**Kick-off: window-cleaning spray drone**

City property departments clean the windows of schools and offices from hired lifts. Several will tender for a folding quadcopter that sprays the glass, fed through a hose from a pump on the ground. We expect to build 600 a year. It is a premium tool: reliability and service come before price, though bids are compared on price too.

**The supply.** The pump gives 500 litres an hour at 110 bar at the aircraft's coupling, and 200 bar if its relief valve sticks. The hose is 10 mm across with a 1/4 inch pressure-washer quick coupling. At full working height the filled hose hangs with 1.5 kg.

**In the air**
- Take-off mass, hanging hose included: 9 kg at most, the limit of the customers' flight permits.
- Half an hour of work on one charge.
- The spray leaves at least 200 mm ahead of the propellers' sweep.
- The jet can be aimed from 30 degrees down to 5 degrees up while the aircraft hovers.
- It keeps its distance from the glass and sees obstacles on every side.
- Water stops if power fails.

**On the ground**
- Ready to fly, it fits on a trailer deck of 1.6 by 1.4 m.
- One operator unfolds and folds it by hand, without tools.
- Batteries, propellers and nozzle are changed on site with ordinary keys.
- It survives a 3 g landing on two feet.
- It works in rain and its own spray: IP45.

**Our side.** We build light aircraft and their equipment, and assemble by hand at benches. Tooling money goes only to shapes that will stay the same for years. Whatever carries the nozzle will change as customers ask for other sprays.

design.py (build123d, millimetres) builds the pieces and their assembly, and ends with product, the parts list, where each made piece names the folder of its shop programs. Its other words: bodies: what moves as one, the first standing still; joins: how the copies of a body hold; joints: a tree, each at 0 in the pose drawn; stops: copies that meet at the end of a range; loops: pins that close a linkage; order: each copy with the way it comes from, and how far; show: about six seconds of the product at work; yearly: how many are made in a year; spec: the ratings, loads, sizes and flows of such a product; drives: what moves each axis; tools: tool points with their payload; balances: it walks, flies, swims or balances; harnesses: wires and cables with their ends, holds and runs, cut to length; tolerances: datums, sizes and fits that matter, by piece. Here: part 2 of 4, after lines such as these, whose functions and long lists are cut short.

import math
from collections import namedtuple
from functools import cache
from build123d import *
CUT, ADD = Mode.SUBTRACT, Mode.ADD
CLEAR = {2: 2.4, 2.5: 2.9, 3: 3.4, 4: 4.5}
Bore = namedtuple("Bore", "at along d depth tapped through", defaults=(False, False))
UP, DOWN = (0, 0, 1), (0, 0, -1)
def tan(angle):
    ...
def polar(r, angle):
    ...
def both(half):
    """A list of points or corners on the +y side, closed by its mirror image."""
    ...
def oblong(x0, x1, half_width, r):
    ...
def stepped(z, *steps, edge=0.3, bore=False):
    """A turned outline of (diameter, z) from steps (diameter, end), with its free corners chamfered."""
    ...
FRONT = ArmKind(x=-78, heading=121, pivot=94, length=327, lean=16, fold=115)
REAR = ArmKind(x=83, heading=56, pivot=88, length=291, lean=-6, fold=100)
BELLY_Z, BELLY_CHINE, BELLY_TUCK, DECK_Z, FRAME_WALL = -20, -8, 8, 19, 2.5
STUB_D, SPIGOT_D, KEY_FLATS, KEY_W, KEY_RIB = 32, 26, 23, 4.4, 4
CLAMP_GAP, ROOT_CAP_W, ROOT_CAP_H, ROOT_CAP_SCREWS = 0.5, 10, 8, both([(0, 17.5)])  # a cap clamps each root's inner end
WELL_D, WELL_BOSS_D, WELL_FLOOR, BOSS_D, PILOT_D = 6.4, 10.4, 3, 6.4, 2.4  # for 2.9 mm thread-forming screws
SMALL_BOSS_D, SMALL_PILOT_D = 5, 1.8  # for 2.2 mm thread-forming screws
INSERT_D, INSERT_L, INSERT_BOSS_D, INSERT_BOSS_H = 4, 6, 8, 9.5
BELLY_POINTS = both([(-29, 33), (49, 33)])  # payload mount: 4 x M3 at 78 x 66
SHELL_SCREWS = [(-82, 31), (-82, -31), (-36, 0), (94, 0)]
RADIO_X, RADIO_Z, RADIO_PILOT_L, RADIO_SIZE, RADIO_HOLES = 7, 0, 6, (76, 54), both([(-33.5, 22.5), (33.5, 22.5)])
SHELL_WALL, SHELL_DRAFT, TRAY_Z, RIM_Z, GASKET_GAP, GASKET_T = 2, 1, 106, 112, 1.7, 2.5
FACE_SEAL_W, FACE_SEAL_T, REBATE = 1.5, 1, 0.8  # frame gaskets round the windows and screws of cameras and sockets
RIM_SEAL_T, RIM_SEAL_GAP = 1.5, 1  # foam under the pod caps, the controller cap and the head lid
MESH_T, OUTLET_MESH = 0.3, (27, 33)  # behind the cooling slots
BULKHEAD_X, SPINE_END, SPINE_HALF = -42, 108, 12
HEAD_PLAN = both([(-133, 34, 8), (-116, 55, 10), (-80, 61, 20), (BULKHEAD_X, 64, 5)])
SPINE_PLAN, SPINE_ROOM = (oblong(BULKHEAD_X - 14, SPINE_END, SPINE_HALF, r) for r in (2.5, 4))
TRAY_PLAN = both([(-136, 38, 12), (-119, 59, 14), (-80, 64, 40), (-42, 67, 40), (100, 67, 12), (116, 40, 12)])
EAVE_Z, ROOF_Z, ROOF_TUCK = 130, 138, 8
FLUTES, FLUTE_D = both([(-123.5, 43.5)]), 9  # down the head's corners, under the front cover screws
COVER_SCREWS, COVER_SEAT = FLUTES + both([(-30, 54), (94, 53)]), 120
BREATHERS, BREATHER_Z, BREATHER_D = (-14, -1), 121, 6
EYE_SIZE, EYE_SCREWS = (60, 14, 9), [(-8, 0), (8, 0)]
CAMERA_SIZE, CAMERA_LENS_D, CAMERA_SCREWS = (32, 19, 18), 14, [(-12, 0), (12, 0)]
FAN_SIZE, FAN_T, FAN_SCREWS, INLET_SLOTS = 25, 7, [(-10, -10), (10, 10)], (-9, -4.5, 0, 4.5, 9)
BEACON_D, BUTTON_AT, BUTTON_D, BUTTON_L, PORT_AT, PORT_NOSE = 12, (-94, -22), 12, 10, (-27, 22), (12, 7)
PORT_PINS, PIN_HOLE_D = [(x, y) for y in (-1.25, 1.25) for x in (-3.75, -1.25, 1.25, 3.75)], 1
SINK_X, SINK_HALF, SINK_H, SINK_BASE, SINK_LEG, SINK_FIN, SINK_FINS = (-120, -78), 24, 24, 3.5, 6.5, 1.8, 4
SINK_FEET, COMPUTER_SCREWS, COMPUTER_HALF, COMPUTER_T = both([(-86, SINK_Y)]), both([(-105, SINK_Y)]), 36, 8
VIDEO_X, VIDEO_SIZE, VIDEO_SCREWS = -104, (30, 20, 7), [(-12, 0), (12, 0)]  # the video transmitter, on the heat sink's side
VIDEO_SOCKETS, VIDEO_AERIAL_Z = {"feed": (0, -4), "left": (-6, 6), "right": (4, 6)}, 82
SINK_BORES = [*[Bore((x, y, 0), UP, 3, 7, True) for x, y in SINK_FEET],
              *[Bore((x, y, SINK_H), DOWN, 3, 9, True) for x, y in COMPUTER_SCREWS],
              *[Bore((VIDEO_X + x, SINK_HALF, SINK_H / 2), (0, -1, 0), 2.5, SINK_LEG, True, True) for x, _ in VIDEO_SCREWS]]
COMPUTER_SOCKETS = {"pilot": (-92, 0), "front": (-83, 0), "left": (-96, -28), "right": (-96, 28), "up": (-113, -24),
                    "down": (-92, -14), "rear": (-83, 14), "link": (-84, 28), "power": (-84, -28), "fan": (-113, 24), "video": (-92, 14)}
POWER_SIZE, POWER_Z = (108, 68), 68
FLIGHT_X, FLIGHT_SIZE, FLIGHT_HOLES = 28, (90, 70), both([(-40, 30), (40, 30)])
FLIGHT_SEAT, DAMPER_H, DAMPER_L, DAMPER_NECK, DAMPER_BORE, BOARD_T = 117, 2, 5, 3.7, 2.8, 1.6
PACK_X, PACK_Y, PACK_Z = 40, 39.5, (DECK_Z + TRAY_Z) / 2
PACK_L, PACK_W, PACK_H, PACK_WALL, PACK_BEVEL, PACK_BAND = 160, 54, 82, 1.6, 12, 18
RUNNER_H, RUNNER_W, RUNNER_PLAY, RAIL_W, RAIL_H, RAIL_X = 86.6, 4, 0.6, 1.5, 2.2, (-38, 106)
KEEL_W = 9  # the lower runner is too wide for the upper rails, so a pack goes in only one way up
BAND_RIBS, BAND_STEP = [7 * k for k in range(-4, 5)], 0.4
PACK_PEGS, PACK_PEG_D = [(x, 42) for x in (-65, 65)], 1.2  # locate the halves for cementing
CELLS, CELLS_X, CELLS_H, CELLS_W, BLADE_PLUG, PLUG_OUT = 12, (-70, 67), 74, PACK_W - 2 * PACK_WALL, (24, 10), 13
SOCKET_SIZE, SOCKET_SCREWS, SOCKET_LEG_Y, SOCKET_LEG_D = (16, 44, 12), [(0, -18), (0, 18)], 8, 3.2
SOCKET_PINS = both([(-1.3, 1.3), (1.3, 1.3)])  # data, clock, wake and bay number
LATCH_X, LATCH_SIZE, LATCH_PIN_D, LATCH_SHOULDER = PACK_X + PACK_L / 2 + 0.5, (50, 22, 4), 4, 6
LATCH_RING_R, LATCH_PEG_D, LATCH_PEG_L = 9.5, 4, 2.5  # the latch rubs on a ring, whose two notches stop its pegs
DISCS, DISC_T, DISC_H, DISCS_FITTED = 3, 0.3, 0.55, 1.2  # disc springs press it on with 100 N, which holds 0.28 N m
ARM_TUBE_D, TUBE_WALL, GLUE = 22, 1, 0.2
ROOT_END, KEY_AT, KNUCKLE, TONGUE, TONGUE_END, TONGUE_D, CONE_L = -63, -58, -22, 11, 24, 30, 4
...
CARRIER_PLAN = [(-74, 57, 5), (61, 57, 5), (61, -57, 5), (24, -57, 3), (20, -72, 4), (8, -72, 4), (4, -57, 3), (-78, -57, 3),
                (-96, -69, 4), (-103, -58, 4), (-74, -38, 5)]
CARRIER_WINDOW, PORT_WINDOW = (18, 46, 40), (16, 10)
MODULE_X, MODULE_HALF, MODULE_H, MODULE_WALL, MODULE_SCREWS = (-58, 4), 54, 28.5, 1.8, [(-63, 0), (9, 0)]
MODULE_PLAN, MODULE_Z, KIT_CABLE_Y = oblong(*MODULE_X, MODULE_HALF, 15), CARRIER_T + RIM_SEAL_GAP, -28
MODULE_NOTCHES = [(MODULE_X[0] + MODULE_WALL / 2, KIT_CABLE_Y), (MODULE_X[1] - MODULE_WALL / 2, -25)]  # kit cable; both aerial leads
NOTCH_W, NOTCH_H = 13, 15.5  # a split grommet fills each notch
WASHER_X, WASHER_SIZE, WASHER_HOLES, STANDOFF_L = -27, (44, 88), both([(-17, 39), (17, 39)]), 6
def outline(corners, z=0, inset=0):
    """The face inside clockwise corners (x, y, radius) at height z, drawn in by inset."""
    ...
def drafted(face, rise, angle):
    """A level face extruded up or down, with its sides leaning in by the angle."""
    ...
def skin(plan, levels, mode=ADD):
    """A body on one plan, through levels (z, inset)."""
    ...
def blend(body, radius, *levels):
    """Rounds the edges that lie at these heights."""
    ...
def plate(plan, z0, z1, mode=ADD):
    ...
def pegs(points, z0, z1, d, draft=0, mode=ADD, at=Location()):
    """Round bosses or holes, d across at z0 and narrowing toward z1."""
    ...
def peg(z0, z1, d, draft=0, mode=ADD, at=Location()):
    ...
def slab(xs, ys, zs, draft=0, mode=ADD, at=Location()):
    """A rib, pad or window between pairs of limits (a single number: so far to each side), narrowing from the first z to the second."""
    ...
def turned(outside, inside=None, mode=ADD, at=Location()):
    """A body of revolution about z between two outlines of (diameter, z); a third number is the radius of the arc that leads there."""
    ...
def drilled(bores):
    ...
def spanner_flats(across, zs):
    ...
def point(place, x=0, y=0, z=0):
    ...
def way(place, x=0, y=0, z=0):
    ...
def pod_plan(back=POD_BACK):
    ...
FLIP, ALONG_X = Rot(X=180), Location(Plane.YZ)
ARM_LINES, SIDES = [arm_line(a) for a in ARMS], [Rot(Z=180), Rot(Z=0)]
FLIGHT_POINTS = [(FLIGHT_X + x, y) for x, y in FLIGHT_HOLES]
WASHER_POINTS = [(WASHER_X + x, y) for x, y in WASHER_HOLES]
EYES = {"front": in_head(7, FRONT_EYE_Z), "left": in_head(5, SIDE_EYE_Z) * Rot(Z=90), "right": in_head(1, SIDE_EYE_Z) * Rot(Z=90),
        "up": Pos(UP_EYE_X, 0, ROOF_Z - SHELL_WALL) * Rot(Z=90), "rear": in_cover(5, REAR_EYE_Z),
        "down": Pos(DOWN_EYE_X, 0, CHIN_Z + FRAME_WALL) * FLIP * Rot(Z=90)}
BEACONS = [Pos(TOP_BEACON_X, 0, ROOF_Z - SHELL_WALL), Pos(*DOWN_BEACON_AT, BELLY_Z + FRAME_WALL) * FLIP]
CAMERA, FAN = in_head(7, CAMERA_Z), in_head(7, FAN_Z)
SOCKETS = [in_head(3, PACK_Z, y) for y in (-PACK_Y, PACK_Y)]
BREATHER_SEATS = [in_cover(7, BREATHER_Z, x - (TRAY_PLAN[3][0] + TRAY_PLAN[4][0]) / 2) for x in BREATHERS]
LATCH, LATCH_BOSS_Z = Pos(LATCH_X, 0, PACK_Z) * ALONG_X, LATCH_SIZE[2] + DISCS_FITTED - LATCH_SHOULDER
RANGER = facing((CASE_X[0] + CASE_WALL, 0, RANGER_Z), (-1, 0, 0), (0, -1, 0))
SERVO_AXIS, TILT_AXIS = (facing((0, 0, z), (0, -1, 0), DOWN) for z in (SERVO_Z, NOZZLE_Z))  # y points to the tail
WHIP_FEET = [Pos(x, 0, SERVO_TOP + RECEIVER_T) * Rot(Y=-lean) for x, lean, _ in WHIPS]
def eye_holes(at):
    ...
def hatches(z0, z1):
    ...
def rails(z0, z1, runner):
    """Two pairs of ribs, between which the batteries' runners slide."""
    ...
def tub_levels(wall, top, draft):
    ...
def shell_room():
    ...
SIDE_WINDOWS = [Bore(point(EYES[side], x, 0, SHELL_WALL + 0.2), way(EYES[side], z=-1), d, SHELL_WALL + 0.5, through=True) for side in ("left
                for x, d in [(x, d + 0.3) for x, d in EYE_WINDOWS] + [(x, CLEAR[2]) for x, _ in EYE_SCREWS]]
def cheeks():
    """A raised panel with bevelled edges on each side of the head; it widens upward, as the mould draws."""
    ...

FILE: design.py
def make_body_shell(bores=SIDE_WINDOWS):
    tray_floor = TRAY_Z + SHELL_WALL
    with BuildPart() as shell:
        skin(HEAD_PLAN, tub_levels(0, TRAY_Z, SHELL_DRAFT))
        pegs(FLUTES, TRAY_Z, DECK_Z, FLUTE_D, -SHELL_DRAFT, CUT)
        skin(SPINE_PLAN, tub_levels(0, TRAY_Z, 0.6))
        skin(TRAY_PLAN, [(TRAY_Z, 0.3), (RIM_Z, 0)])
        cheeks()
        # friction ring, stop notches and pivot boss of the battery latch
        root = SPINE_END - LATCH_X - 1.5
        turned(*[[(2 * LATCH_RING_R + side * 2.1, root), (2 * LATCH_RING_R + side * 1.8, 0)] for side in (1, -1)], at=LATCH * Rot(Z=45))
        with BuildSketch(Plane(LATCH)):
            for turn in (0, 180):
                SlotArc(Edge.make_circle(LATCH_RING_R, start_angle=turn + 0.5, end_angle=turn + 89.5), LATCH_PEG_D + 0.3)
        extrude(amount=-LATCH_PEG_L - 0.4, mode=CUT)
        peg(LATCH_BOSS_Z, root, INSERT_BOSS_D + 1, -1, at=LATCH)
        peg(LATCH_BOSS_Z, LATCH_BOSS_Z - INSERT_L, INSERT_D, mode=CUT, at=LATCH)
        peg(LATCH_BOSS_Z - INSERT_L, root + 1.5, INSERT_D - 0.4, 1, CUT, LATCH)
        add(shell_room(), mode=CUT)
        rails(TRAY_Z, TRAY_Z - RAIL_H, RUNNER_W)
        pegs(COVER_SCREWS, COVER_SEAT, tray_floor, BOSS_D, -1)
        pegs(COVER_SCREWS, COVER_SEAT, tray_floor, PILOT_D + 0.05, 0.5, CUT)
        pegs(FLIGHT_POINTS, FLIGHT_SEAT, tray_floor, SMALL_BOSS_D, -1)
        pegs(FLIGHT_POINTS, FLIGHT_SEAT, tray_floor, SMALL_PILOT_D, mode=CUT)
        pegs(SHELL_SCREWS, DECK_Z, DECK_Z + 9, PILOT_D, mode=CUT)
        pegs(SINK_FEET, DECK_Z, DECK_Z + SHELL_WALL, CLEAR[3], mode=CUT)
        hatches(DECK_Z, DECK_Z + SHELL_WALL)
        eye_holes(EYES["front"])
        drilled(bores)
        peg(-0.5, 4, CAMERA_LENS_D + 0.3, mode=CUT, at=CAMERA)
        pegs(CAMERA_SCREWS, -0.5, 4, CLEAR[2], mode=CUT, at=CAMERA)
        pegs(FAN_SCREWS, -0.5, 4, CLEAR[2], mode=CUT, at=FAN)
        for x in INLET_SLOTS:
            slab((x - 1.3, x + 1.3), 6.5 if abs(x) > 5 else 11, (-0.5, 4), mode=CUT, at=FAN)
        for socket in SOCKETS:
            slab(BLADE_PLUG[1] / 2 + 1, BLADE_PLUG[0] / 2 + 1, (-0.5, 3), mode=CUT, at=socket)
            pegs(SOCKET_SCREWS, -0.5, 3, CLEAR[3], mode=CUT, at=socket)
    return shell.part


@cache
def cover_room():
    rim, eave = RIM_Z + GASKET_GAP, EAVE_Z - 0.8
    with BuildPart() as room:
        skin(TRAY_PLAN, [(rim, SHELL_WALL), (eave, SHELL_WALL + (eave - rim) * tan(2)), (ROOF_Z - SHELL_WALL, ROOF_TUCK + 0.9)])
        blend(room, 2, eave, ROOF_Z - SHELL_WALL)
        pegs(COVER_SCREWS, COVER_SEAT, ROOF_Z, WELL_BOSS_D - 0.4, -1, CUT)
        pegs(CARRIER_SCREWS, ROOF_Z - INSERT_L - 3, ROOF_Z, INSERT_BOSS_D, -1, CUT)
    return room.part


def make_top_cover():
    rim = RIM_Z + GASKET_GAP
    with BuildPart() as cover:
        skin(TRAY_PLAN, [(rim, 0), (EAVE_Z, (EAVE_Z - rim) * tan(2)), (ROOF_Z, ROOF_TUCK)])
        blend(cover, 4, EAVE_Z, ROOF_Z)
        add(cover_room(), mode=CUT)
        pegs(COVER_SCREWS, COVER_SEAT + SHELL_WALL, ROOF_Z + 1, WELL_D, -1, CUT)
        pegs(COVER_SCREWS, COVER_SEAT, COVER_SEAT + SHELL_WALL, 3.2, mode=CUT)
        pegs(CARRIER_SCREWS, ROOF_Z, ROOF_Z - INSERT_L - 1.5, INSERT_D, mode=CUT)
        eye_holes(EYES["up"])
        eye_holes(EYES["rear"])
        peg(0, 4, BEACON_D + 0.2, mode=CUT, at=BEACONS[0])
        pegs([BUTTON_AT], ROOF_Z - SHELL_WALL, ROOF_Z, BUTTON_D + 0.2, mode=CUT)
        slab(PORT_NOSE[0] / 2 + 0.1, PORT_NOSE[1] / 2 + 0.1, (ROOF_Z - SHELL_WALL, ROOF_Z), mode=CUT, at=Pos(*PORT_AT))
        for seat in BREATHER_SEATS:
            peg(-0.5, 3, BREATHER_D, mode=CUT, at=seat)
    return cover.part


def frame_gasket(plan, width=FACE_SEAL_W, thick=FACE_SEAL_T):
    with BuildPart() as gasket:
        plate(plan, 0, thick)
        extrude(outline(plan, 0, width), thick, dir=UP, mode=CUT)
    return gasket.part


def face_plan(size):
    return oblong(-size[0] / 2, size[0] / 2, size[1] / 2, 2.5)


def make_cover_gasket():
    return frame_gasket(TRAY_PLAN, SHELL_WALL, GASKET_T)


def make_vision_gasket():
    return frame_gasket(face_plan(EYE_SIZE))


def make_camera_gasket():
    return frame_gasket(face_plan(CAMERA_SIZE))


def make_socket_gasket():
    return frame_gasket(face_plan(SOCKET_SIZE))


def make_ranger_gasket():
    return frame_gasket(face_plan(RANGER_SIZE))


def make_port_gasket():
    return frame_gasket(face_plan(PORT_WINDOW), 3.2, GASKET_T)


def make_controller_gasket():
    return frame_gasket(MODULE_PLAN, MODULE_WALL + 1, RIM_SEAL_T)


def make_pod_gasket():
    with BuildPart() as gasket:
        add(frame_gasket(pod_plan(), MOUNT_WALL, RIM_SEAL_T))
        slab((POD_BACK - 1, 0), POD_PORT_D / 2, (0, RIM_SEAL_T), mode=CUT)
    return gasket.part


def make_head_gasket():
    with BuildPart() as gasket:
        add(frame_gasket(CASE_PLAN, CASE_WALL, RIM_SEAL_T))
        pegs(HEAD_LID_SCREWS, 0, RIM_SEAL_T, HEAD_BOSS_D + 0.4)
        pegs(HEAD_LID_SCREWS, 0, RIM_SEAL_T, HEAD_PIP_D, mode=CUT)
    return gasket.part


def sink_section():
    """Corners (y, z) of the extruded profile: a base with two legs and fins, open downward."""
    inner, under = SINK_HALF - SINK_LEG, SINK_H - SINK_BASE
    gap = (2 * inner - SINK_FINS * SINK_FIN) / (SINK_FINS + 1)
    starts = [-inner + k * (gap + SINK_FIN) for k in range(SINK_FINS + 1)]
    gaps = [p for y in starts for p in ((y, 0), (y, under - 1), (y + 1, under), (y + gap - 1, under), (y + gap, under - 1), (y + gap, 0))]
    return [(-SINK_HALF, 0), *gaps, (SINK_HALF, 0), (SINK_HALF, SINK_H), (-SINK_HALF, SINK_H)]


def make_heat_sink():
    with BuildPart() as sink:
        with BuildSketch(Plane.YZ.offset(SINK_X[0])):
            Polygon(*sink_section(), align=None)
        extrude(amount=SINK_X[1] - SINK_X[0])
        drilled(SINK_BORES)
    return sink.part


def board(plan, holes, hole_d):
    with BuildPart() as bare:
        plate(plan, 0, BOARD_T)
        pegs(holes, 0, BOARD_T, hole_d, mode=CUT)
    return bare.part


def board_plan(size):
    return oblong(-size[0] / 2, size[0] / 2, size[1] / 2, 3)


def make_power_board():
    with BuildPart() as bare:
        plate(board_plan(POWER_SIZE), 0, BOARD_T)
        for x in (-PACK_Y, PACK_Y):
            for points, d in ((both([(0, SOCKET_LEG_Y)]), SOCKET_LEG_D), (SOCKET_PINS, PIN_HOLE_D)):
                pegs(points, 0, BOARD_T, d, mode=CUT, at=Pos(x, PACK_Z - POWER_Z))
    return bare.part


def make_flight_board():
    return board(board_plan(FLIGHT_SIZE), FLIGHT_HOLES, DAMPER_NECK)


def make_radio_board():
    return board(board_plan(RADIO_SIZE), RADIO_HOLES, 2.7)


def make_washer_board():
    with BuildPart() as bare:
        add(board(board_plan(WASHER_SIZE), WASHER_HOLES, 3.2))
        pegs(PORT_PINS, 0, BOARD_T, PIN_HOLE_D, mode=CUT, at=Pos(PORT_AT[0] - WASHER_X, PORT_AT[1]))
    return bare.part


def make_speed_controller():
    with BuildPart() as bare:
        add(board(ESC_PLAN, ESC_HOLES, 2.7))
        pegs(ESC_WIRES, 0, BOARD_T, ESC_WIRE_D, mode=CUT)
    return bare.part


# ================================================================ Batteries
def pack_skin(wall, mode=ADD):
    half_l, half_h, top = PACK_L / 2, PACK_H / 2, PACK_W / 2
    full, face = oblong(-half_l, half_l, half_h, 4), oblong(2 - half_l, half_l - PACK_BEVEL, half_h - 3, 4)
    loft([outline(full, 0, wall), outline(full, top - 6 - wall * 0.6, wall + 0.4), outline(face, top - wall, wall * 0.6)], ruled=True, mode=mode)


def pack_room():
    with BuildPart() as room:
        pack_skin(PACK_WALL)
        slab((-PACK_L / 2 - 2, 4 - PACK_L / 2), BLADE_PLUG[0] / 2 + 0.2, (0, BLADE_PLUG[1] / 2 + 0.1), 1)
        pegs([(x, -y) for x, y in PACK_PEGS], 0, 1.1, PACK_PEG_D + 0.1)
    return room.part


def pack_half(down):
    """Two halves close round the cells; their rims form the pack's runners, the wider one toward down."""
    front, face = -PACK_L / 2, PACK_W / 2
    with BuildPart() as shell:
        pack_skin(0)
        slab(PACK_L / 2 - 5, RUNNER_H / 2, (0, RUNNER_W / 2))
        slab(PACK_L / 2 - 5, tuple(sorted((0, down * RUNNER_H / 2))), (RUNNER_W / 2, KEEL_W / 2), 1)
        add(pack_room(), mode=CUT)
        slab((front, front + PACK_BAND), PACK_H, (face - BAND_STEP, PACK_W), mode=CUT)
        slab(3, 1.5, (face - BAND_STEP, face), at=[Pos(front + PACK_BAND / 2 + 1, y) for y in BAND_RIBS])
        pegs(PACK_PEGS, 0, -1, PACK_PEG_D, 3)
    return shell.part


def make_battery_shell():
    return pack_half(-1)


def make_battery_cover():
    return pack_half(1)


def make_battery_latch():
    length, width, thick = LATCH_SIZE
    with BuildPart() as latch:
        skin(oblong(-length / 2, length / 2, width / 2, 9), [(0, 0), (thick, 0.1)])
        for turn in (0, 180):
            slab((13, length / 2 - 1), 1.4, (thick, thick + 8), 1.5, at=Rot(Z=turn))
        peg(0, thick, LATCH_PIN_D + 0.2, mode=CUT)
        pegs([(-LATCH_RING_R, 0), (LATCH_RING_R, 0)], 0, -LATCH_PEG_L, LATCH_PEG_D, 1)
    return latch.part


# ================================================================ Arms
def slot_end(kind):
    """Where the root's slot ends, so that the folded ferrule meets its edge."""
    over = math.radians(kind.fold - 90)
    return -round((NOSE_D / 2 + STUB_D / 2 * math.sin(over)) / math.cos(over), 2)


def hinge_root(kind):
    with BuildPart() as root:
        turned(ROOT_OUT, ROOT_IN)
        with BuildSketch(Plane.YZ):
            with Locations((0, slot_end(kind))):
                RectangleRounded(ROOT_BORE, FERRULE_END, SLOT_R, align=(Align.CENTER, Align.MIN))
        extrude(amount=STUB_D, mode=CUT)
        with BuildSketch(Plane.YZ):
            with Locations((0, TONGUE_SLIT[1])):
                RectangleRounded(TONGUE_SLIT[0], FERRULE_END, TONGUE_SLIT[2], align=(Align.CENTER, Align.MIN))
        extrude(amount=-STUB_D, mode=CUT)
        spanner_flats(KEY_FLATS, (KEY_AT - KEY_W / 2, KEY_AT + KEY_W / 2))
        drilled(ROOT_BORES)
    return root.part


def make_front_root():
    return hinge_root(FRONT)


def make_rear_root():
    return hinge_root(REAR)


def make_root_cap():
    (_, y), top = ROOT_CAP_SCREWS[0], CLAMP_GAP + ROOT_CAP_H
    with BuildPart() as cap:
        peg(-ROOT_CAP_W, ROOT_CAP_W, STUB_D, at=ALONG_X)
        slab(ROOT_CAP_W / 2, STUB_D, (CLAMP_GAP, STUB_D), 1.5, Mode.INTERSECT)
        skin(oblong(-ROOT_CAP_W / 2, ROOT_CAP_W / 2, y + CLAMP_EAR_D / 2, 4.5), [(CLAMP_GAP, 0), (top, ROOT_CAP_H * tan(1.5))])
        peg(-ROOT_CAP_W, ROOT_CAP_W, SPIGOT_D, mode=CUT, at=ALONG_X)
        pegs(ROOT_CAP_SCREWS, CLAMP_GAP, top, 3.2, -2, CUT)
    return cap.part


def make_ferrule():
    width, end = CABLE_SLOT
    with BuildPart() as ferrule:
        turned(FERRULE_OUT, FERRULE_IN)
        with BuildSketch(Plane.YZ):
            with Locations((0, end)):
                RectangleRounded(width, FERRULE_END, 3.5, align=(Align.CENTER, Align.MAX))
        extrude(amount=NOSE_D, mode=CUT)
        drilled(FERRULE_BORES)
    return ferrule.part


def round_piece(outside, inside=None, bores=()):
    with BuildPart() as piece:
        turned(outside, inside)
        drilled(bores)
    return piece.part


def make_hinge_bush():
    return round_piece(HINGE_BUSH_OUT, HINGE_BUSH_IN)


def make_lock_sleeve(inside=SLEEVE_IN):
    with BuildPart() as sleeve:
        turned(SLEEVE_OUT, inside)
        slab((16.2, SLEEVE_RIB_R), 1.6, (SLEEVE_FROM, SLEEVE_RIB_END), 0.9, at=[Rot(Z=k * 360 / SLEEVE_RIBS) for k in range(SLEEVE_RIBS)])
    return sleeve.part


def saddle(side, end, ear_height):
    """Half a sleeve round the arm tube with its two screw flanges, drawn back from its middle by the clamping gap."""
    with BuildSketch(Plane.YZ.offset(CLAMP_END)) as half:
        Circle(ARM_TUBE_D / 2 + CLAMP_WALL)
        with Locations((0, side * (CLAMP_GAP + STUB_D / 2))):
            Rectangle(STUB_D, STUB_D, mode=Mode.INTERSECT)
    with BuildPart() as sleeve:
        extrude(half.sketch, end - CLAMP_END, dir=(1, 0, 0))
        slab((CLAMP_END, end), STUB_D, (0, side * STUB_D), 1.5, Mode.INTERSECT)
    add(sleeve.part)
    (x0, y), (x1, _), r = *CLAMP_SCREWS[:2], CLAMP_EAR_D / 2
    skin(oblong(x0 - r, x1 + r, y + r, r), [(side * CLAMP_GAP, 0), (side * (CLAMP_GAP + ear_height), ear_height * tan(2))])


def mount_room():
    floor = MOUNT_Z + MOUNT_FLOOR
    with BuildPart() as room:
        skin(pod_plan(), [(0, MOUNT_WALL), (floor, MOUNT_WALL - floor * tan(POD_DRAFT))])
        blend(room, 1, floor)
        pegs(ESC_HOLES, ESC_Z, MOUNT_Z, 6, -3, CUT)
        peg(CLAMP_END, POD_BACK, ARM_TUBE_D, at=ALONG_X)
        slab((CLAMP_END - 2, POD_BACK), POD_HALF, (0, -CLAMP_GAP))
        peg(POD_BACK, POD_BACK + 5, POD_PORT_D, at=ALONG_X)
        pegs([(PEG_X, 0)], 1.2 - ARM_TUBE_D / 2, MOUNT_Z, PEG_D - 0.2, -3, CUT)
    return room.part


MOUNT_BORES = [*[Bore((x, y, -CLAMP_GAP), DOWN, 3, MOUNT_EAR_H, True, True) for x, y in CLAMP_SCREWS],
               *[Bore((x, y, 0), DOWN, 2.5, 5.5, True, True) for x, y in CAP_SCREWS],
               *[Bore((x, y, ESC_Z), DOWN, 2.5, ESC_Z - MOUNT_Z, True, True) for x, y in ESC_HOLES]]


def cap_ears(z1, draft):
    for x, y in CAP_SCREWS:
        low, high = sorted((y + math.copysign(3.6, y), y - math.copysign(8, y)))
        ear = [(x - 3.6, high, 3.3), (x + 3.6, high, 3.3), (x + 3.6, low, 3.3), (x - 3.6, low, 3.3)]
        skin(ear, [(0, 0), (z1, abs(z1) * tan(draft))])


def pod_ribs(side):
    ribs = [Pos(x, 0) * turn for x in POD_RIBS for turn in SIDES]
    slab(POD_RIB_W / 2, (POD_HALF - 1.5, POD_HALF + POD_RIB_OUT), (0, side * POD_RIB_H), 2, at=ribs)


def make_motor_mount(bores=MOUNT_BORES):
    with BuildPart() as mount:
        skin(pod_plan(), [(0, 0), (MOUNT_Z, -MOUNT_Z * tan(POD_DRAFT))])
        saddle(-1, POD_BACK + 1.5, MOUNT_EAR_H)
        cap_ears(-5.5, 3)
        pod_ribs(-1)
        add(mount_room(), mode=CUT)
        for points, d in (([(0, 0)], MOTOR_PILOT_D), (MOTOR_SCREWS, CLEAR[3]), ([(LEAD_X, 0)], VENT_D)):
            pegs(points, MOUNT_Z + MOUNT_FLOOR, MOUNT_Z, d, -3, CUT)
        drilled(bores)
    return mount.part


def make_tube_clamp():
    with BuildPart() as clamp:
        saddle(1, POD_BACK - 1, CLAMP_EAR_H)
        peg(CLAMP_END, POD_BACK, ARM_TUBE_D, mode=CUT, at=ALONG_X)
        pegs(CLAMP_SCREWS, CLAMP_GAP, CLAMP_GAP + CLAMP_EAR_H, 3.2, -2, CUT)
    return clamp.part


def cap_skin(wall, fin):
    levels = [(POD_BACK, 0), (POD_BACK, CAP_SHOULDER - wall * 0.4), (TOWER_BACK - wall * 0.6, CAP_H - wall)]
    loft([outline(pod_plan(back), z, wall + z * tan(POD_DRAFT)) for back, z in levels], ruled=True)
    if fin:
        loft([outline(oblong(x0, x1, half, 3.6), z - wall, wall) for x0, x1, half, z in (FIN_FOOT, FIN_KNEE, FIN_TIP)], ruled=True)


def cap_room(fin):
    with BuildPart() as room:
        cap_skin(CAP_WALL, fin)
        slab((POD_NOSE - 8, POD_NOSE + 4), LENS_W / 2, (0, LENS_H), POD_DRAFT)
        peg(POD_BACK - 0.2, POD_BACK + 5, POD_PORT_D, at=ALONG_X)
        extrude(outline(pod_plan(), 0, -0.2), RIM_SEAL_GAP, dir=UP)
    return room.part


def pod_cap(fin):
    with BuildPart() as cap:
        cap_skin(0, fin)
        cap_ears(CAP_EAR_T, 2)
        pod_ribs(1)
        add(cap_room(fin), mode=CUT)
        pegs(CAP_SCREWS, 0, CAP_EAR_T, CLEAR[2.5], mode=CUT)
        if not fin:
            pegs(GNSS_SCREWS, CAP_H - CAP_WALL, CAP_H, CLEAR[2.5], mode=CUT)
            pegs([(DOME_X, 0)], CAP_H - CAP_WALL, CAP_H, 8.2, mode=CUT)
    return cap.part


def make_front_cap():
    return pod_cap(fin=True)


def make_rear_cap():
    return pod_cap(fin=False)


def make_lamp_lens():
    def pane(rim, z):
        foot, top = LENS_W / 2 + rim, LENS_H + rim
        shoulder = foot - top * tan(POD_DRAFT)
        return Face(Wire.make_polygon([(-foot, RIM_SEAL_GAP, z), (foot, RIM_SEAL_GAP, z), (shoulder, top, z), (-shoulder, top, z)]))

    with BuildPart() as lens:
        extrude(pane(LENS_RIM, -1.2), 1.2)
        extrude(pane(-0.15, 0), CAP_WALL + 0.2)
    return lens.part


def dome_skin(wall):
    with BuildPart() as dome:
        Cone(DOME_D / 2 - wall, DOME_TOP_D / 2 - wall, DOME_H - wall, align=(Align.CENTER, Align.CENTER, Align.MIN))
        fillet(dome.edges().sort_by(Axis.Z)[-1], DOME_R - wall)
    return dome.part


def make_dome():
    with BuildPart() as dome:
        add(dome_skin(0))
        peg(0, SKIRT_H, SKIRT_D, 2)
        add(dome_skin(DOME_WALL), mode=CUT)
    return dome.part

# ================================================================ Motor and propeller
def make_motor_base():
    return round_piece(BASE_OUT, BASE_IN, BASE_BORES)


def make_bell():
    return round_piece(BELL_OUT, BELL_IN, BELL_BORES)


def make_flux_ring():
    return round_piece(RING_OUT, RING_IN)


def make_motor_shaft():
    return round_piece(SHAFT_OUT, bores=SHAFT_BORES)


def make_bearing_spacer():
    return round_piece(SPACER_OUT, SPACER_IN)


def make_shaft_cap():
    return round_piece(SHAFT_CAP_OUT, SHAFT_CAP_IN)


HUB_BLOCK = oblong(-BLOCK_HALF, BLOCK_HALF, BLOCK_HALF, BLOCK_R)
HUB_PLAN = both([(-HUB_L / 2, HUB_W / 2 - 2, 6), (-BLOCK_HALF - 1, BLOCK_HALF + 0.5, 8), (BLOCK_HALF + 1, BLOCK_HALF + 0.5, 8),
                 (HUB_L / 2, HUB_W / 2 - 2, 6)])


def make_propeller_hub():
    """z = 0 lies on the bell; the block carries the strap and stops the folded blades."""
    with BuildPart() as hub:
        plate(HUB_PLAN, 0, HUB_T)
        plate(HUB_BLOCK, HUB_T, HUB_H)
        peg(0, HUB_H, SHAFT_HEAD_D, mode=CUT)
        pegs(HUB_SCREWS, 0, HUB_H, CLEAR[3], mode=CUT)
        pegs(HUB_HOLES, 0, HUB_H, HUB_HOLE_D, mode=CUT)
        pegs(BLADE_PINS, 0, PIN_SEAT_Z, BLADE_THREAD, mode=CUT)
        pegs(BLADE_PINS, PIN_SEAT_Z, HUB_T, BLADE_PIN_D, mode=CUT)
    return hub.part


def make_hub_strap(bores=STRAP_BORES):
    with BuildPart() as strap:
        with BuildSketch():
            SlotOverall(HUB_L - 2, STRAP_W)
        extrude(amount=STRAP_T)
        drilled(bores)
    return strap.part


def aerofoil(row, spin, side, count=9):
    """Points from leading to trailing edge on a blade's upper face (side 1), camber line (0) or lower face (-1)."""
    x, chord, thick, angle = row
    points = []
    for k in range(count):
        u = (1 - math.cos(math.pi * k / (count - 1))) / 2
        y = (0.4 + 0.1 * (angle < 5) - u) * chord * math.cos(math.radians(angle))
        swell = math.sin(math.pi * u ** 0.65) ** 0.8 if 0 < k < count - 1 else 0
        camber = 0.14 * chord * u * (1 - u) * min(angle / 8, 1)
        points.append((x, spin * y, y * tan(angle) + camber + side * (BLADE_EDGE + (thick - BLADE_EDGE) * swell) / 2))
    return points


def blade(spin):
    sections = []
    for row in BLADE_ROWS:
        upper, lower = aerofoil(row, spin, 1), aerofoil(row, spin, -1)[::-1]
        steps = list(range(len(upper)))
        sections.append(Face(Wire([Edge.make_spline(upper, parameters=steps), Edge.make_line(upper[-1], lower[0]),
                                   Edge.make_spline(lower, parameters=steps), Edge.make_line(lower[-1], upper[0])])))
    with BuildPart() as vane:
        loft(sections)
        neck = both([(NECK_X[0], NECK_W / 2, 6.7), (NECK_X[1], NECK_W / 2, 1)])
        skin(neck, [(-NECK_T / 2, 0.1), (0, 0), (NECK_T / 2, 0.1)])
        peg(-NECK_T / 2, NECK_T / 2, BLADE_PIN_D + 0.2, mode=CUT)
    return vane.part


def make_blade_cw():
    return blade(-1)


def make_blade_ccw():
    return blade(1)


# ================================================================ Legs
LEVEL = Rot(X=-LEG_SPLAY) * Pos(0, -KNEE_Y)  # the body's frame, seen from the leg socket
SOLE_BORES = [Bore(point(LEVEL, x, y, -SOLE_T - 0.2), way(LEVEL, z=1), CLEAR[3], SOLE_T + 0.5, through=True) for x, y in SOLE_SCREWS]


def socket_room():
    slit, slit_end = SOCKET_SLIT
    with BuildPart() as room:
        turned([(SOCKET_D + 4, SOCKET_MOUTH - 40), (SOCKET_D + 4, SOCKET_MOUTH), *SOCKET_IN])
        slab(slit / 2, SOCKET_D / 2 + 1, (SOCKET_MOUTH, slit_end), SOLE_DRAFT)
    return room.part


def make_leg_socket(bores=(SOCKET_BORE, *SOLE_BORES)):
    """A slit sleeve on a flange: z runs up the strut, x along the skid."""
    (y0, y1), rise = SOLE_Y, SOLE_SCREW_X * tan(SOLE_DRAFT)
    sole = [(y0, rise, 1), (y1, rise, 1), (y1, -SOLE_T - rise, 1), (y0, -SOLE_T - rise, 1)]
    with BuildPart() as socket:
        for side in (-1, 1):
            add(LEVEL * ALONG_X * drafted(outline(HEEL), side * HEEL_HALF, SOLE_DRAFT))
            add(LEVEL * ALONG_X * drafted(outline(HEEL_POCKET, 1.5 * side), side * HEEL_HALF, -SOLE_DRAFT), mode=CUT)
            for section in (sole, SOLE_RIB):
                add(LEVEL * ALONG_X * drafted(outline(section), side * SOLE_HALF, SOLE_DRAFT))
        turned([(SOCKET_D - 2, SOCKET_MOUTH), (SOCKET_D, SOCKET_MOUTH + 1), (SOCKET_D, 0), (8, 15.4, SOCKET_D / 2)], at=Rot(Z=90))
        for turn in (-90, 90):
            peg(LOCK_HALF, 10, 11, -2, at=Pos(Z=LOCK_AT) * Rot(Y=turn))
        add(socket_room(), mode=CUT)
        peg(-LOCK_HALF, LOCK_HALF, 4.2, mode=CUT, at=Pos(Z=LOCK_AT) * ALONG_X)
        drilled(bores)
    return socket.part


def make_tee():
    with BuildPart() as tee:
        turned([(TEE_D - 1.5, -TEE_L / 2), (TEE_D, -TEE_L / 4), (TEE_D, TEE_L / 4), (TEE_D - 1.5, TEE_L / 2)], at=Rot(Y=90))
        turned([(TEE_D - 5, 0), (TEE_STEM_D, TEE_SEAT - 2), (TEE_STEM_D - 1, TEE_H)])
        with BuildSketch(Plane.XZ):
            Polygon((-30, 9), (30, 9), (11, 30), (-11, 30), align=None)
        extrude(amount=1.5, both=True)
        peg(-TEE_L / 2, TEE_L / 2, SKID_D + GLUE, mode=CUT, at=ALONG_X)
        for turn in (-90, 90):
            peg(0, TEE_L / 2, SKID_D + GLUE, -0.5, CUT, Rot(Y=turn))
        turned(TEE_IN, mode=CUT)
        slab((STRUT_D / 2 - 2, STRUT_D / 2 + 1), TEE_KEY / 2, (TEE_SEAT - 4, TEE_SEAT + TEE_KEY), 0.6, at=SIDES)
    return tee.part


def make_foot():
    ribs = [p for z in (6, 11, 16) for p in ((FOOT_D, z - 1), (FOOT_D - 1.2, z - 0.4), (FOOT_D - 1.2, z + 0.4), (FOOT_D, z + 1))]
    with BuildPart() as foot:
        turned([(FOOT_D - 3, 0), (FOOT_D, 1.5, 1.5), *ribs, (FOOT_D, FOOT_L - 3), (FOOT_D - 4, FOOT_L)])
        peg(3, FOOT_L, SKID_D, mode=CUT)
    return foot.part


def make_strut_plug():
    return round_piece(BUNG_OUT, bores=BUNG_BORES)


def make_leg_nut():
    return round_piece(LOCK_NUT_OUT, bores=LOCK_NUT_BORES)


# ================================================================ Washing kit
def make_belly_bracket():
    """A hat section; z = 0 lies against the belly."""
    (x0, x1), t, low = BRACKET_X, BRACKET_T, -BRACKET_H
    with BuildPart() as bracket:
        with BuildSketch(Plane.XZ) as hat:
            Polygon((x0 - BRACKET_FOOT, low), (x0 + t, low), (x0 + t, -t), (x1 - t, -t), (x1 - t, low), (x1 + BRACKET_FOOT, low),
                    (x1 + BRACKET_FOOT, low + t), (x1, low + t), (x1, 0), (x0, 0), (x0, low + t), (x0 - BRACKET_FOOT, low + t), align=None)
            for r, corners in ((BRACKET_R, [(x0 + t, -t), (x1 - t, -t), (x0, low + t), (x1, low + t)]),
                               (BRACKET_R + t, [(x0, 0), (x1, 0), (x0 + t, low), (x1 - t, low)])):
                fillet([v for v in hat.vertices() if (round(v.X), round(v.Y)) in corners], r)
        extrude(amount=BRACKET_HALF, both=True)
        upright = bracket.edges().filter_by(Axis.Z).group_by(Axis.X)
        fillet(upright[0] + upright[-1], BRACKET_CORNER)
        with BuildSketch():
            with Locations(((x0 + x1) / 2, 0)):
                RectangleRounded(*BRACKET_WINDOW, 6)
        extrude(amount=-t, mode=CUT)
        with BuildSketch(Plane.YZ):
            with Locations((0, low / 2)):
                RectangleRounded(*BRACKET_LEG_WINDOW[::-1], 6)
        extrude(amount=x1, both=True, mode=CUT)
        pegs(BELLY_POINTS, -t, 0, CLEAR[3], mode=CUT)
        drilled(BRACKET_BORES)
    return bracket.part


SADDLE_POINTS = [(x, y) for x in SADDLES for y in (-SADDLE_SCREW_Y, SADDLE_SCREW_Y)]


def make_box_lid():
    with BuildPart() as lid:
        plate(BOX_PLAN, 0, LID_T)
        pegs(POSTS + BRACKET_SCREWS + SADDLE_POINTS, 0, LID_T, CLEAR[3], mode=CUT)
        pegs(ELBOW_SCREWS, 0, LID_T, CLEAR[4], mode=CUT, at=Pos(HOSE_X, 0))
        pegs([LID_GROMMET], 0, LID_T, LID_GROMMET_D, mode=CUT)
    return lid.part


def box_levels(wall):
    return [(z, wall + (LID_Z - z) * tan(BOX_DRAFT)) for z in (BOX_FLOOR + wall, LID_Z)]


def box_room():
    front, half = BOX_PLAN[0][0], LANCE_D / 2 + 0.5
    with BuildPart() as room:
        skin(BOX_PLAN, box_levels(BOX_WALL))
        fillet(room.edges().group_by(Axis.Z)[0], 1)
        pegs([(HOSE_X, 0)], BOX_FLOOR + REACH_RIM, BOX_FLOOR, REACH_D + 2 * BOX_WALL, -BOX_DRAFT, CUT)
        with BuildSketch(Plane.YZ.offset(front - 3)):
            Circle(half)
            Polygon((-half, 0), (half, 0), (half + 2, LID_Z), (-half - 2, LID_Z), align=None)
        extrude(amount=8)
    return room.part


def make_belly_box():
    with BuildPart() as box:
        skin(BOX_PLAN, box_levels(0))
        fillet(box.edges().group_by(Axis.Z)[0], 2.5)
        add(box_room(), mode=CUT)
        for points, d in ((POSTS, CLEAR[3]), (DRAINS, 4)):
            pegs(points, BOX_FLOOR, BOX_FLOOR + BOX_WALL, d, mode=CUT)
        pegs([(HOSE_X, 0)], BOX_FLOOR + REACH_RIM, BOX_FLOOR, REACH_D, -BOX_DRAFT, CUT)
    return box.part


def make_box_post():
    return round_piece(POST_OUT, bores=POST_BORES)


SADDLE_WINDOW = (21, 15)  # height above the lance, diameter


def lance_jaw(height):
    with BuildSketch() as jaw:
        with Locations((0, CLAMP_GAP)):
            RectangleRounded(2 * SADDLE_HALF, height - CLAMP_GAP, 1, align=(Align.CENTER, Align.MIN))
        Circle(LANCE_D / 2, mode=CUT)
    extrude(jaw.sketch, SADDLE_T)


def make_lance_saddle():
    with BuildPart() as jaw:
        lance_jaw(LID_Z)
        pegs([(0, SADDLE_WINDOW[0])], 0, SADDLE_T, SADDLE_WINDOW[1], mode=CUT)
        drilled(SADDLE_BORES)
    return jaw.part


LANCE_CAP_BORES = [Bore((y, LANCE_CAP_H, SADDLE_T / 2), (0, -1, 0), CLEAR[3], LANCE_CAP_H, through=True) for y in (-SADDLE_SCREW_Y, SADDLE_SCREW_Y)]


def make_lance_cap():
    with BuildPart() as jaw:
        lance_jaw(LANCE_CAP_H)
        drilled(LANCE_CAP_BORES)
    return jaw.part


def make_elbow():
    with BuildPart() as elbow:
        turned(ELBOW_OUT)
        slab((-ELBOW_D, -ELBOW_FLAT), ELBOW_D, ELBOW_HALF + 0.5, mode=CUT)
        drilled(ELBOW_BORES)
    return elbow.part


def make_inlet():
    with BuildPart() as inlet:
        turned(INLET_OUT)
        spanner_flats(INLET_FLATS, INLET_FLAT_Z)
        drilled(INLET_BORES)
    return inlet.part


def make_head_housing():
    (x0, x1), (z0, z1), w, (pinch_x, pinch_y) = CASE_X, CASE_Z, CASE_WALL, PINCH_AT
    with BuildPart() as housing:
        plate(CASE_PLAN, z0, z1)
        for z in CASE_RIBS:
            slab((x0 + 4, -14), CASE_HALF + 1, (z - 1, z + 1))
        # slit collar for the lance
        peg(x1 - w, COLLAR_END, COLLAR_D, at=ALONG_X)
        plate([(pinch_x + x, pinch_y + y, 2) for x, y in ((-5, 7), (5, 7), (5, -4.5), (-5, -4.5))], *PINCH_Z)
        peg(x1, COLLAR_END, LANCE_D, mode=CUT, at=ALONG_X)
        peg(x1 - w, x1, HEAD_PORT_D, mode=CUT, at=ALONG_X)
        slab((x1 + 2, COLLAR_END), (pinch_y - 5, 0), 0.75, mode=CUT)
        pegs([PINCH_AT], PINCH_Z[0], 0, 3.2, mode=CUT)
        pegs([PINCH_AT], 0, PINCH_Z[1], PILOT_D, mode=CUT)
        # hanger for the nozzle block
        with BuildSketch(Plane(TILT_AXIS).offset(SWIVEL_FROM)):
            Polygon(*both([(0, SWIVEL_D / 2), (NOZZLE_Z - z0, SWIVEL_D / 2 + 2)]), align=None)
            Circle(SWIVEL_D / 2)
            Circle(SWIVEL_BORE / 2, mode=CUT)
        extrude(amount=CASE_HALF - SWIVEL_FROM)
        # sealed room for servo, receiver and ranger
        extrude(outline(CASE_PLAN, z0 + w, w), z1 - z0, dir=UP, mode=CUT)
        pegs(HEAD_LID_SCREWS, z1 - 10, z1, HEAD_BOSS_D)
        pegs(HEAD_LID_SCREWS, z1, HEAD_LID_Z, HEAD_PIP_D)
        pegs(HEAD_LID_SCREWS, z1 - 8, HEAD_LID_Z, SMALL_PILOT_D, mode=CUT)
        peg(CASE_HALF, CRANK_AT - 0.4, CRANK_HUB_D, at=SERVO_AXIS)
        peg(SERVO_FACE, CRANK_AT, JOURNAL_D + 0.6, mode=CUT, at=SERVO_AXIS)
        peg(SERVO_FACE, SERVO_FACE + SHAFT_GLAND[1], SHAFT_GLAND[0], mode=CUT, at=SERVO_AXIS)
        pegs(SERVO_SCREWS, SERVO_FACE, CASE_HALF, CLEAR[2.5], mode=CUT, at=SERVO_AXIS)
        peg(0, w, RANGER_LENS_D + 0.4, mode=CUT, at=RANGER)
        pegs(RANGER_SCREWS, 0, w, CLEAR[2], mode=CUT, at=RANGER)
    return housing.part


def make_head_lid():
    (x0, x1), z0, w = HUMP_X, HEAD_LID_Z, CASE_WALL
    foot, top = oblong(x0, x1, HUMP_HALF, 3), oblong(x0 + 11, x1 - 6, HUMP_HALF - 1, 4)
    with BuildPart() as lid:
        plate(CASE_PLAN, z0, z0 + w)
        pegs(HEAD_LID_SCREWS, z0, z0 + w, HEAD_BOSS_D)
        loft([outline(foot, z0 + w), outline(top, HUMP_TOP)], ruled=True)
        for whip_foot in WHIP_FEET:
            peg(1, WHIP_SEAL[1], WHIP_SEAL_D + 3, at=whip_foot)
        loft([outline(foot, z0, w), outline(foot, z0 + w, w), outline(top, HUMP_TOP - w, w)], ruled=True, mode=CUT)
        pegs(HEAD_LID_SCREWS, z0, z0 + w, 2.5, mode=CUT)
        for whip_foot in WHIP_FEET:
            peg(WHIP_SEAL[0] - 2, WHIP_SEAL[1], WHIP_SEAL_D + 3, at=whip_foot)
            peg(0, WHIP_SEAL[1], WHIP_D + 0.4, mode=CUT, at=whip_foot)
            peg(*WHIP_SEAL, WHIP_SEAL_D, mode=CUT, at=whip_foot)
    return lid.part


def make_swivel_bush():
    return round_piece(SWIVEL_BUSH_OUT, SWIVEL_BUSH_IN)


def make_nozzle_block():
    """A drum with its journal; z runs along the tilt axis."""
    with BuildPart() as block:
        turned(NOZZLE_BLOCK_OUT)
        spanner_flats(DRUM_FLATS, (-DRUM_HALF, DRUM_HALF))
        spanner_flats(JOURNAL_FLATS, (CRANK_AT, JOURNAL_END))
        drilled(NOZZLE_BLOCK_BORES)
    return block.part


def make_tilt_crank(bores=CRANK_BORES):
    with BuildPart() as crank:
        with BuildSketch():
            Circle(CRANK_HUB_D / 2)
            SlotCenterPoint((0, CRANK_R / 2), (0, CRANK_R), LINK_W)
        extrude(amount=CRANK_T)
        with BuildSketch():
            Circle((JOURNAL_D + CRANK_PLAY) / 2)
            Rectangle(CRANK_HUB_D, JOURNAL_FLATS + CRANK_PLAY, mode=Mode.INTERSECT)
        extrude(amount=CRANK_T, mode=CUT)
        drilled(bores)
    return crank.part


def make_tilt_link(bores=LINK_BORES):
    length = SERVO_Z - NOZZLE_Z
    with BuildPart() as link:
        with BuildSketch():
            SlotCenterPoint((length / 2, 0), (length, 0), LINK_W)
        extrude(amount=LINK_T)
        drilled(bores)
    return link.part


def make_nozzle_holder():
    with BuildPart() as holder:
        turned(HOLDER_OUT)
        spanner_flats(HOLDER_FLATS, HOLDER_FLAT_Z)
        peg(HOLDER_L - GLAND_DEPTH, HOLDER_L, GLAND_D, mode=CUT)
        drilled(HOLDER_BORES)
    return holder.part


def make_nozzle():
    with BuildPart() as nozzle:
        turned(TIP_OUT)
        spanner_flats(TIP_FLATS, TIP_FLAT_Z)
        drilled(TIP_BORES)
    return nozzle.part


CARRIER_BORES = [Bore((x, y, CARRIER_T), DOWN, CLINCH_D, CARRIER_T, through=True) for x, y in WASHER_POINTS + MODULE_SCREWS]


def make_roof_carrier(bores=CARRIER_BORES):
    with BuildPart() as carrier:
        plate(CARRIER_PLAN, 0, CARRIER_T)
        plate(oblong(*CARRIER_WINDOW, 6), 0, CARRIER_T, CUT)
        with BuildSketch():
            with Locations(PORT_AT):
                RectangleRounded(*PORT_WINDOW, 2)
        extrude(amount=CARRIER_T, mode=CUT)
        pegs(CARRIER_SCREWS + STUB_AERIALS, 0, CARRIER_T, CLEAR[3], mode=CUT)
        drilled(bores)
    return carrier.part


def module_skin(wall):
    with BuildPart() as body:
        skin(MODULE_PLAN, [(0, wall), (MODULE_H - wall, wall + 1)])
        fillet(body.edges().group_by(Axis.Z)[-1], 9 - wall)
    return body.part


def module_room():
    with BuildPart() as room:
        add(module_skin(MODULE_WALL))
        slab(4, NOTCH_W / 2, (0, NOTCH_H), 3, at=[Pos(x, y) for x, y in MODULE_NOTCHES])
        pegs(MODULE_SCREWS, 0, STANDOFF_L - MODULE_Z, CLINCH_D + 0.6, 1)
    return room.part


MODULE_EAR_T = STANDOFF_L - MODULE_Z + MODULE_WALL  # each ear sits on a standoff, which sets the gasket's squeeze


def make_controller_cap():
    with BuildPart() as cap:
        add(module_skin(0))
        skin(oblong(MODULE_SCREWS[0][0] - 4, MODULE_SCREWS[1][0] + 4, 4.5, 4), [(0, 0), (MODULE_EAR_T, 0.15)])
        add(module_room(), mode=CUT)
        pegs(MODULE_SCREWS, 0, MODULE_EAR_T, CLEAR[3], mode=CUT)
    return cap.part


# ================================================================ Bought pieces
def ring(outside, inside, z0, z1):
    return round_piece([(outside, z0), (outside, z1)], [(inside, z0), (inside, z1)])


def screw(d, length, head, key):
    """head: its outline above z = 0; key: across the flats of its socket."""
    top = head[-1][1]
    with BuildPart() as bolt:
        turned([(0.77 * d, -length), (d, 0.12 * d - length), (d, 0), *head])
        with BuildSketch(Plane.XY.offset(top)):
            RegularPolygon(key / 2, 6, major_radius=False)
        extrude(amount=-0.55 * top, mode=CUT)
    return bolt.part


@cache
def cap_screw(d, length):
    across, key = {2: (3.8, 1.5), 2.5: (4.5, 2), 3: (5.5, 2.5), 4: (7, 3)}[d]
    return screw(d, length, [(across, 0), (across, 0.9 * d), (0.9 * across, d)], key)


@cache
def button_screw(d, length):
    across, key = {2.5: (4.7, 1.5), 3: (5.7, 2), 4: (7.6, 2.5)}[d]
    return screw(d, length, [(across, 0), (across, 0.08 * d), (0.5 * across, 0.55 * d, 0.6 * across)], key)


@cache
def tapping_screw(d, length):
    across, high = {2.2: (4.2, 1.8), 2.9: (5.5, 2.4)}[d]
    with BuildPart() as bolt:
        turned([(0.2 * d, -length), (d, 0.8 * d - length), (d, 0), (across, 0), (across, 0.58 * high), (0.66 * across, high)])
        for turn in (0, 90):
            slab(0.27 * across, 0.3, (0.46 * high, high), mode=CUT, at=Rot(Z=turn))
    return bolt.part


def shoulder_screw(d, shoulder):
    thread, across, high, key = {4: (3, 6, 3, 2), 5: (4, 8, 4, 2.5)}[d]
    with BuildPart() as bolt:
        add(screw(thread, shoulder + d, [(across, 0), (across, high - 0.3), (across - 0.6, high)], key))
        peg(-shoulder, 0, d - 0.02)
    return bolt.part


def make_carrier_screw():
    with BuildPart() as bolt:
        turned([(2.3, -7), (3, -6.6), (3, 0), *stepped(0, (6, 3), (10, 8))])
        pegs([polar(5.2, 30 * k) for k in range(12)], 3, 8, 1.4, mode=CUT)
    return bolt.part


def make_hinge_pin():
    with BuildPart() as pin:
        turned(stepped(0, (PIN_D, PIN_L), edge=0.4))
        slab((PIN_D / 2 - 0.3, PIN_D), 0.2, (PIN_L / 2, PIN_L), mode=CUT, at=[Rot(Z=60 + 120 * k) for k in range(3)])
    return pin.part


def make_latch_spring():
    """Disc springs, face to face, at their free height."""
    with BuildPart() as stack:
        for k in range(DISCS):
            low, high = (8, 4.2) if k % 2 == 0 else (4.2, 8)
            z0, z1 = k * DISC_H - 0.02 * (k > 0), (k + 1) * DISC_H
            turned([(low, z0), (low, z0 + DISC_T)], [(high, z1 - DISC_T), (high, z1)])
    return stack.part


def make_damper():
    top = DAMPER_L - DAMPER_H
    return round_piece([(6, -DAMPER_H), (6, 0), (DAMPER_NECK, 0), (DAMPER_NECK, BOARD_T), (5.2, BOARD_T), (4.4, top)],
                       [(DAMPER_BORE, -DAMPER_H), (DAMPER_BORE, top)])


def mesh(length, width, screws=()):
    with BuildPart() as screen:
        with BuildSketch():
            RectangleRounded(length, width, 2)
            with GridLocations(1.5, 0, int((length - 7) / 1.5), 1):
                Rectangle(0.9, width - 4, mode=CUT)
        extrude(amount=MESH_T)
        for at in screws:
            pegs([at], 0, MESH_T, CLEAR[2], mode=CUT)
    return screen.part


def make_clinch_nut():
    return round_piece([(CLINCH_D, -0.9), (CLINCH_D, 0), (6.3, 0), (6.3, 1.5)], [(3, -0.9), (3, 1.5)])


def arm_tube(kind):
    """z as for the hinge pieces; the hole takes the motor mount's peg. One notch serves the left arm, the other the right."""
    with BuildPart() as tube:
        add(ring(ARM_TUBE_D, ARM_TUBE_D - 2 * TUBE_WALL, TUBE_FROM, kind.length + POD_BACK))
        peg(0, ARM_TUBE_D, PEG_D, mode=CUT, at=Pos(Z=kind.length + PEG_X) * Rot(X=90))
        slab((0, ARM_TUBE_D), DOWEL_D / 2 + 0.02, (TUBE_FROM, DOWEL_AT + DOWEL_D), mode=CUT, at=[Rot(Z=180 + kind.lean), Rot(Z=-kind.lean)])
    return tube.part


def make_strut():
    with BuildPart() as tube:
        add(ring(STRUT_D - STRUT_PLAY, STRUT_D - 2 * TUBE_WALL, TEE_SEAT - LEG_L, 0))
        slab(STRUT_D, TEE_KEY / 2, (0, TEE_SEAT + TEE_KEY + 0.5), mode=CUT, at=Pos(Z=-LEG_L))
        peg(-STRUT_D, STRUT_D, 4.1, mode=CUT, at=Pos(Z=LOCK_AT) * ALONG_X)
    return tube.part


def lance_slot(inset, mode):
    x0, x1, width = LANCE_SLOT
    with BuildSketch() as slot:
        with Locations(((x0 + x1) / 2, 0)):
            SlotOverall(x1 - x0 - 2 * inset, width - 2 * inset)
    extrude(slot.sketch, -LANCE_D, mode=mode)


def make_lance():
    with BuildPart() as tube:
        add(ALONG_X * ring(LANCE_D, LANCE_D - 2 * TUBE_WALL, *LANCE_X))
        lance_slot(0, CUT)
    return tube.part


def make_slot_liner():
    """Covers the slot's cut edge, with a lip on the outside."""
    with BuildPart() as liner:
        add(ALONG_X * ring(LANCE_D + 2 * LINER_T, LANCE_D - 2 * TUBE_WALL, *LANCE_X))
        lance_slot(-LINER_T, Mode.INTERSECT)
        lance_slot(LINER_T, CUT)
        add(make_lance(), mode=CUT)
    return liner.part


def make_tube_grommet():
    """It grips the wires inside the tube, and its neck seals the pod's back wall."""
    grip, end = PEG_X + 3, POD_BACK + 3
    return round_piece(stepped(grip, (ARM_TUBE_D - 2 * TUBE_WALL + GROMMET_GRIP, POD_BACK), (POD_PORT_D + GROMMET_GRIP, end)),
                       [(GROMMET_BORE, grip), (GROMMET_BORE, grip + GROMMET_L), (14, grip + GROMMET_L), (14, end)])


def notch_grommet(bores):
    with BuildPart() as grommet:
        slab(2.5, (NOTCH_W + GROMMET_GRIP) / 2, (0, NOTCH_H + GROMMET_GRIP / 2), 3)
        for y, z, d in bores:
            pegs([(y, z)], -3, 3, d, mode=CUT, at=ALONG_X)
    return grommet.part

def make_stator():
    (z0, z1), tooth = STATOR_Z, (23.5, 0)
    with BuildPart() as stator:
        with BuildSketch(Plane.XY.offset(z0)):
            Circle(STATOR_D / 2)
            Circle(STATOR_BORE / 2, mode=CUT)
            with PolarLocations(25.5, STATOR_SLOTS, 180 / STATOR_SLOTS):
                Rectangle(12, 0.8, mode=CUT)
        extrude(amount=z1 - z0)
        with BuildSketch(Plane.XY.offset(z0 - 2)):
            with PolarLocations(tooth[0], STATOR_SLOTS):
                Rectangle(9, 3.8)
        extrude(amount=z1 - z0 + 4)
    return stator.part


def make_magnet_ring():
    with BuildPart() as magnets:
        with BuildSketch(Plane.XY.offset(MAGNET_Z[0])):
            Circle(RING_BORE / 2 - 0.03)
            Circle(STATOR_D / 2 + AIR_GAP, mode=CUT)
            with PolarLocations(STATOR_D / 2, POLES):
                Rectangle(3, 1.2, mode=CUT)
        extrude(amount=MAGNET_Z[1] - MAGNET_Z[0])
    return magnets.part


def rebated(size):
    """A case behind a wall at z = 0: its raised middle bears on the wall, and sets how far the gasket round it is squeezed."""
    plate(face_plan(size), -size[2], -REBATE)
    extrude(outline(face_plan(size), 0, FACE_SEAL_W + 0.2), REBATE, dir=DOWN)


def sensor(size, lenses, screws, reach=4):
    """A module behind a wall at z = 0, with lenses (x, diameter) through it."""
    with BuildPart() as unit:
        rebated(size)
        for x, d in lenses:
            pegs([(x, 0)], 0, reach, d)
            pegs([(x, 0)], reach, reach - 0.8, d - 2, 30, CUT)
        pegs(screws, 0, -5.5, 2, mode=CUT)
    return unit.part


def make_fan():
    with BuildPart() as fan:
        plate(oblong(-FAN_SIZE / 2, FAN_SIZE / 2, FAN_SIZE / 2, 2), -FAN_T, 0)
        peg(-FAN_T, 0, FAN_SIZE - 2, mode=CUT)
        peg(-FAN_T, -1, 11)
        for k in range(7):
            slab((4, FAN_SIZE / 2 - 0.6), 2.4, 0.3, at=Pos(Z=-4) * Rot(Z=k * 360 / 7) * Rot(X=40))
        pegs(FAN_SCREWS, -FAN_T, 0, 2, mode=CUT)
    return fan.part


def make_vision_computer():
    with BuildPart() as unit:
        plate(oblong(*SINK_X, COMPUTER_HALF, 5), 0, COMPUTER_T)
        pegs(COMPUTER_SCREWS, 0, COMPUTER_T, CLEAR[3], mode=CUT)
        for x, y in COMPUTER_SOCKETS.values():
            slab(2.4, 5.8, (COMPUTER_T - 3, COMPUTER_T), mode=CUT, at=Pos(x, y))
    return unit.part


def make_video_transmitter():
    top = VIDEO_SIZE[2]
    with BuildPart() as unit:
        plate(face_plan(VIDEO_SIZE), 0, top)
        pegs(VIDEO_SCREWS, 0, top, CLEAR[2.5], mode=CUT)
        slab(5.8, 2.4, (top - 3, top), mode=CUT, at=Pos(*VIDEO_SOCKETS["feed"]))
        pegs([VIDEO_SOCKETS["left"], VIDEO_SOCKETS["right"]], top, top + COAX_SOCKET[1], COAX_SOCKET[0])
    return unit.part


def strip_aerial(length):
    """Its adhesive face is z = 0; the U.FL socket stands at the origin."""
    with BuildPart() as aerial:
        slab((-3, length - 3), AERIAL_W / 2, (-AERIAL_T, 0))
        peg(-AERIAL_T, -AERIAL_T - COAX_SOCKET[1], COAX_SOCKET[0])
    return aerial.part


def make_power_button():
    return round_piece([(BUTTON_D, -BUTTON_L), (BUTTON_D, 0), (16, 0), (15, 1.2), (10, 1.2), (9.4, 2)])


def make_beacon():
    return round_piece([(18, -5), (18, 0), (BEACON_D, 0), (BEACON_D, 4), (BEACON_D - 8, 8, 4)])


def make_breather():
    return round_piece([(BREATHER_D - 0.1, -1), (BREATHER_D - 0.1, SHELL_WALL), (8, SHELL_WALL), (7, SHELL_WALL + 1.2)])


def make_accessory_port():
    with BuildPart() as port:
        slab(10, 7, (-7, 0))
        slab(PORT_NOSE[0] / 2, PORT_NOSE[1] / 2, (0, SHELL_WALL))
        with BuildSketch(Plane.XY.offset(SHELL_WALL)):
            SlotOverall(8.34, 2.56)
        extrude(amount=-6.5, mode=CUT)
    return port.part


def make_accessory_plug():
    with BuildPart() as plug:
        extrude(outline(face_plan(PORT_WINDOW), GASKET_GAP, 0.3), STANDOFF_L - GASKET_GAP, dir=UP)
        pegs(PORT_PINS, STANDOFF_L, STANDOFF_L + 2.6, PIN_HOLE_D - 0.3)
        with BuildSketch(Plane.XY.offset(GASKET_GAP)):
            SlotOverall(8.25, 2.4)  # USB-C shell
        extrude(amount=-GASKET_GAP - 6.2)
    return plug.part


def make_battery_socket():
    depth = SOCKET_SIZE[2]
    mouth = SOCKETS[0].position.X - (PACK_X - PACK_L / 2 - PLUG_OUT)
    with BuildPart() as socket:
        rebated(SOCKET_SIZE)
        pegs(both([(0, SOCKET_LEG_Y)]), -depth, -depth - 3, SOCKET_LEG_D - 0.3)
        pegs(SOCKET_PINS, -depth, -depth - 3, PIN_HOLE_D - 0.3)
        slab(BLADE_PLUG[1] / 2 + 0.15, BLADE_PLUG[0] / 2 + 0.15, (-mouth, 1), mode=CUT, at=Rot(X=-SHELL_DRAFT))
        pegs(SOCKET_SCREWS, 0, -8, 3, mode=CUT)
    return socket.part
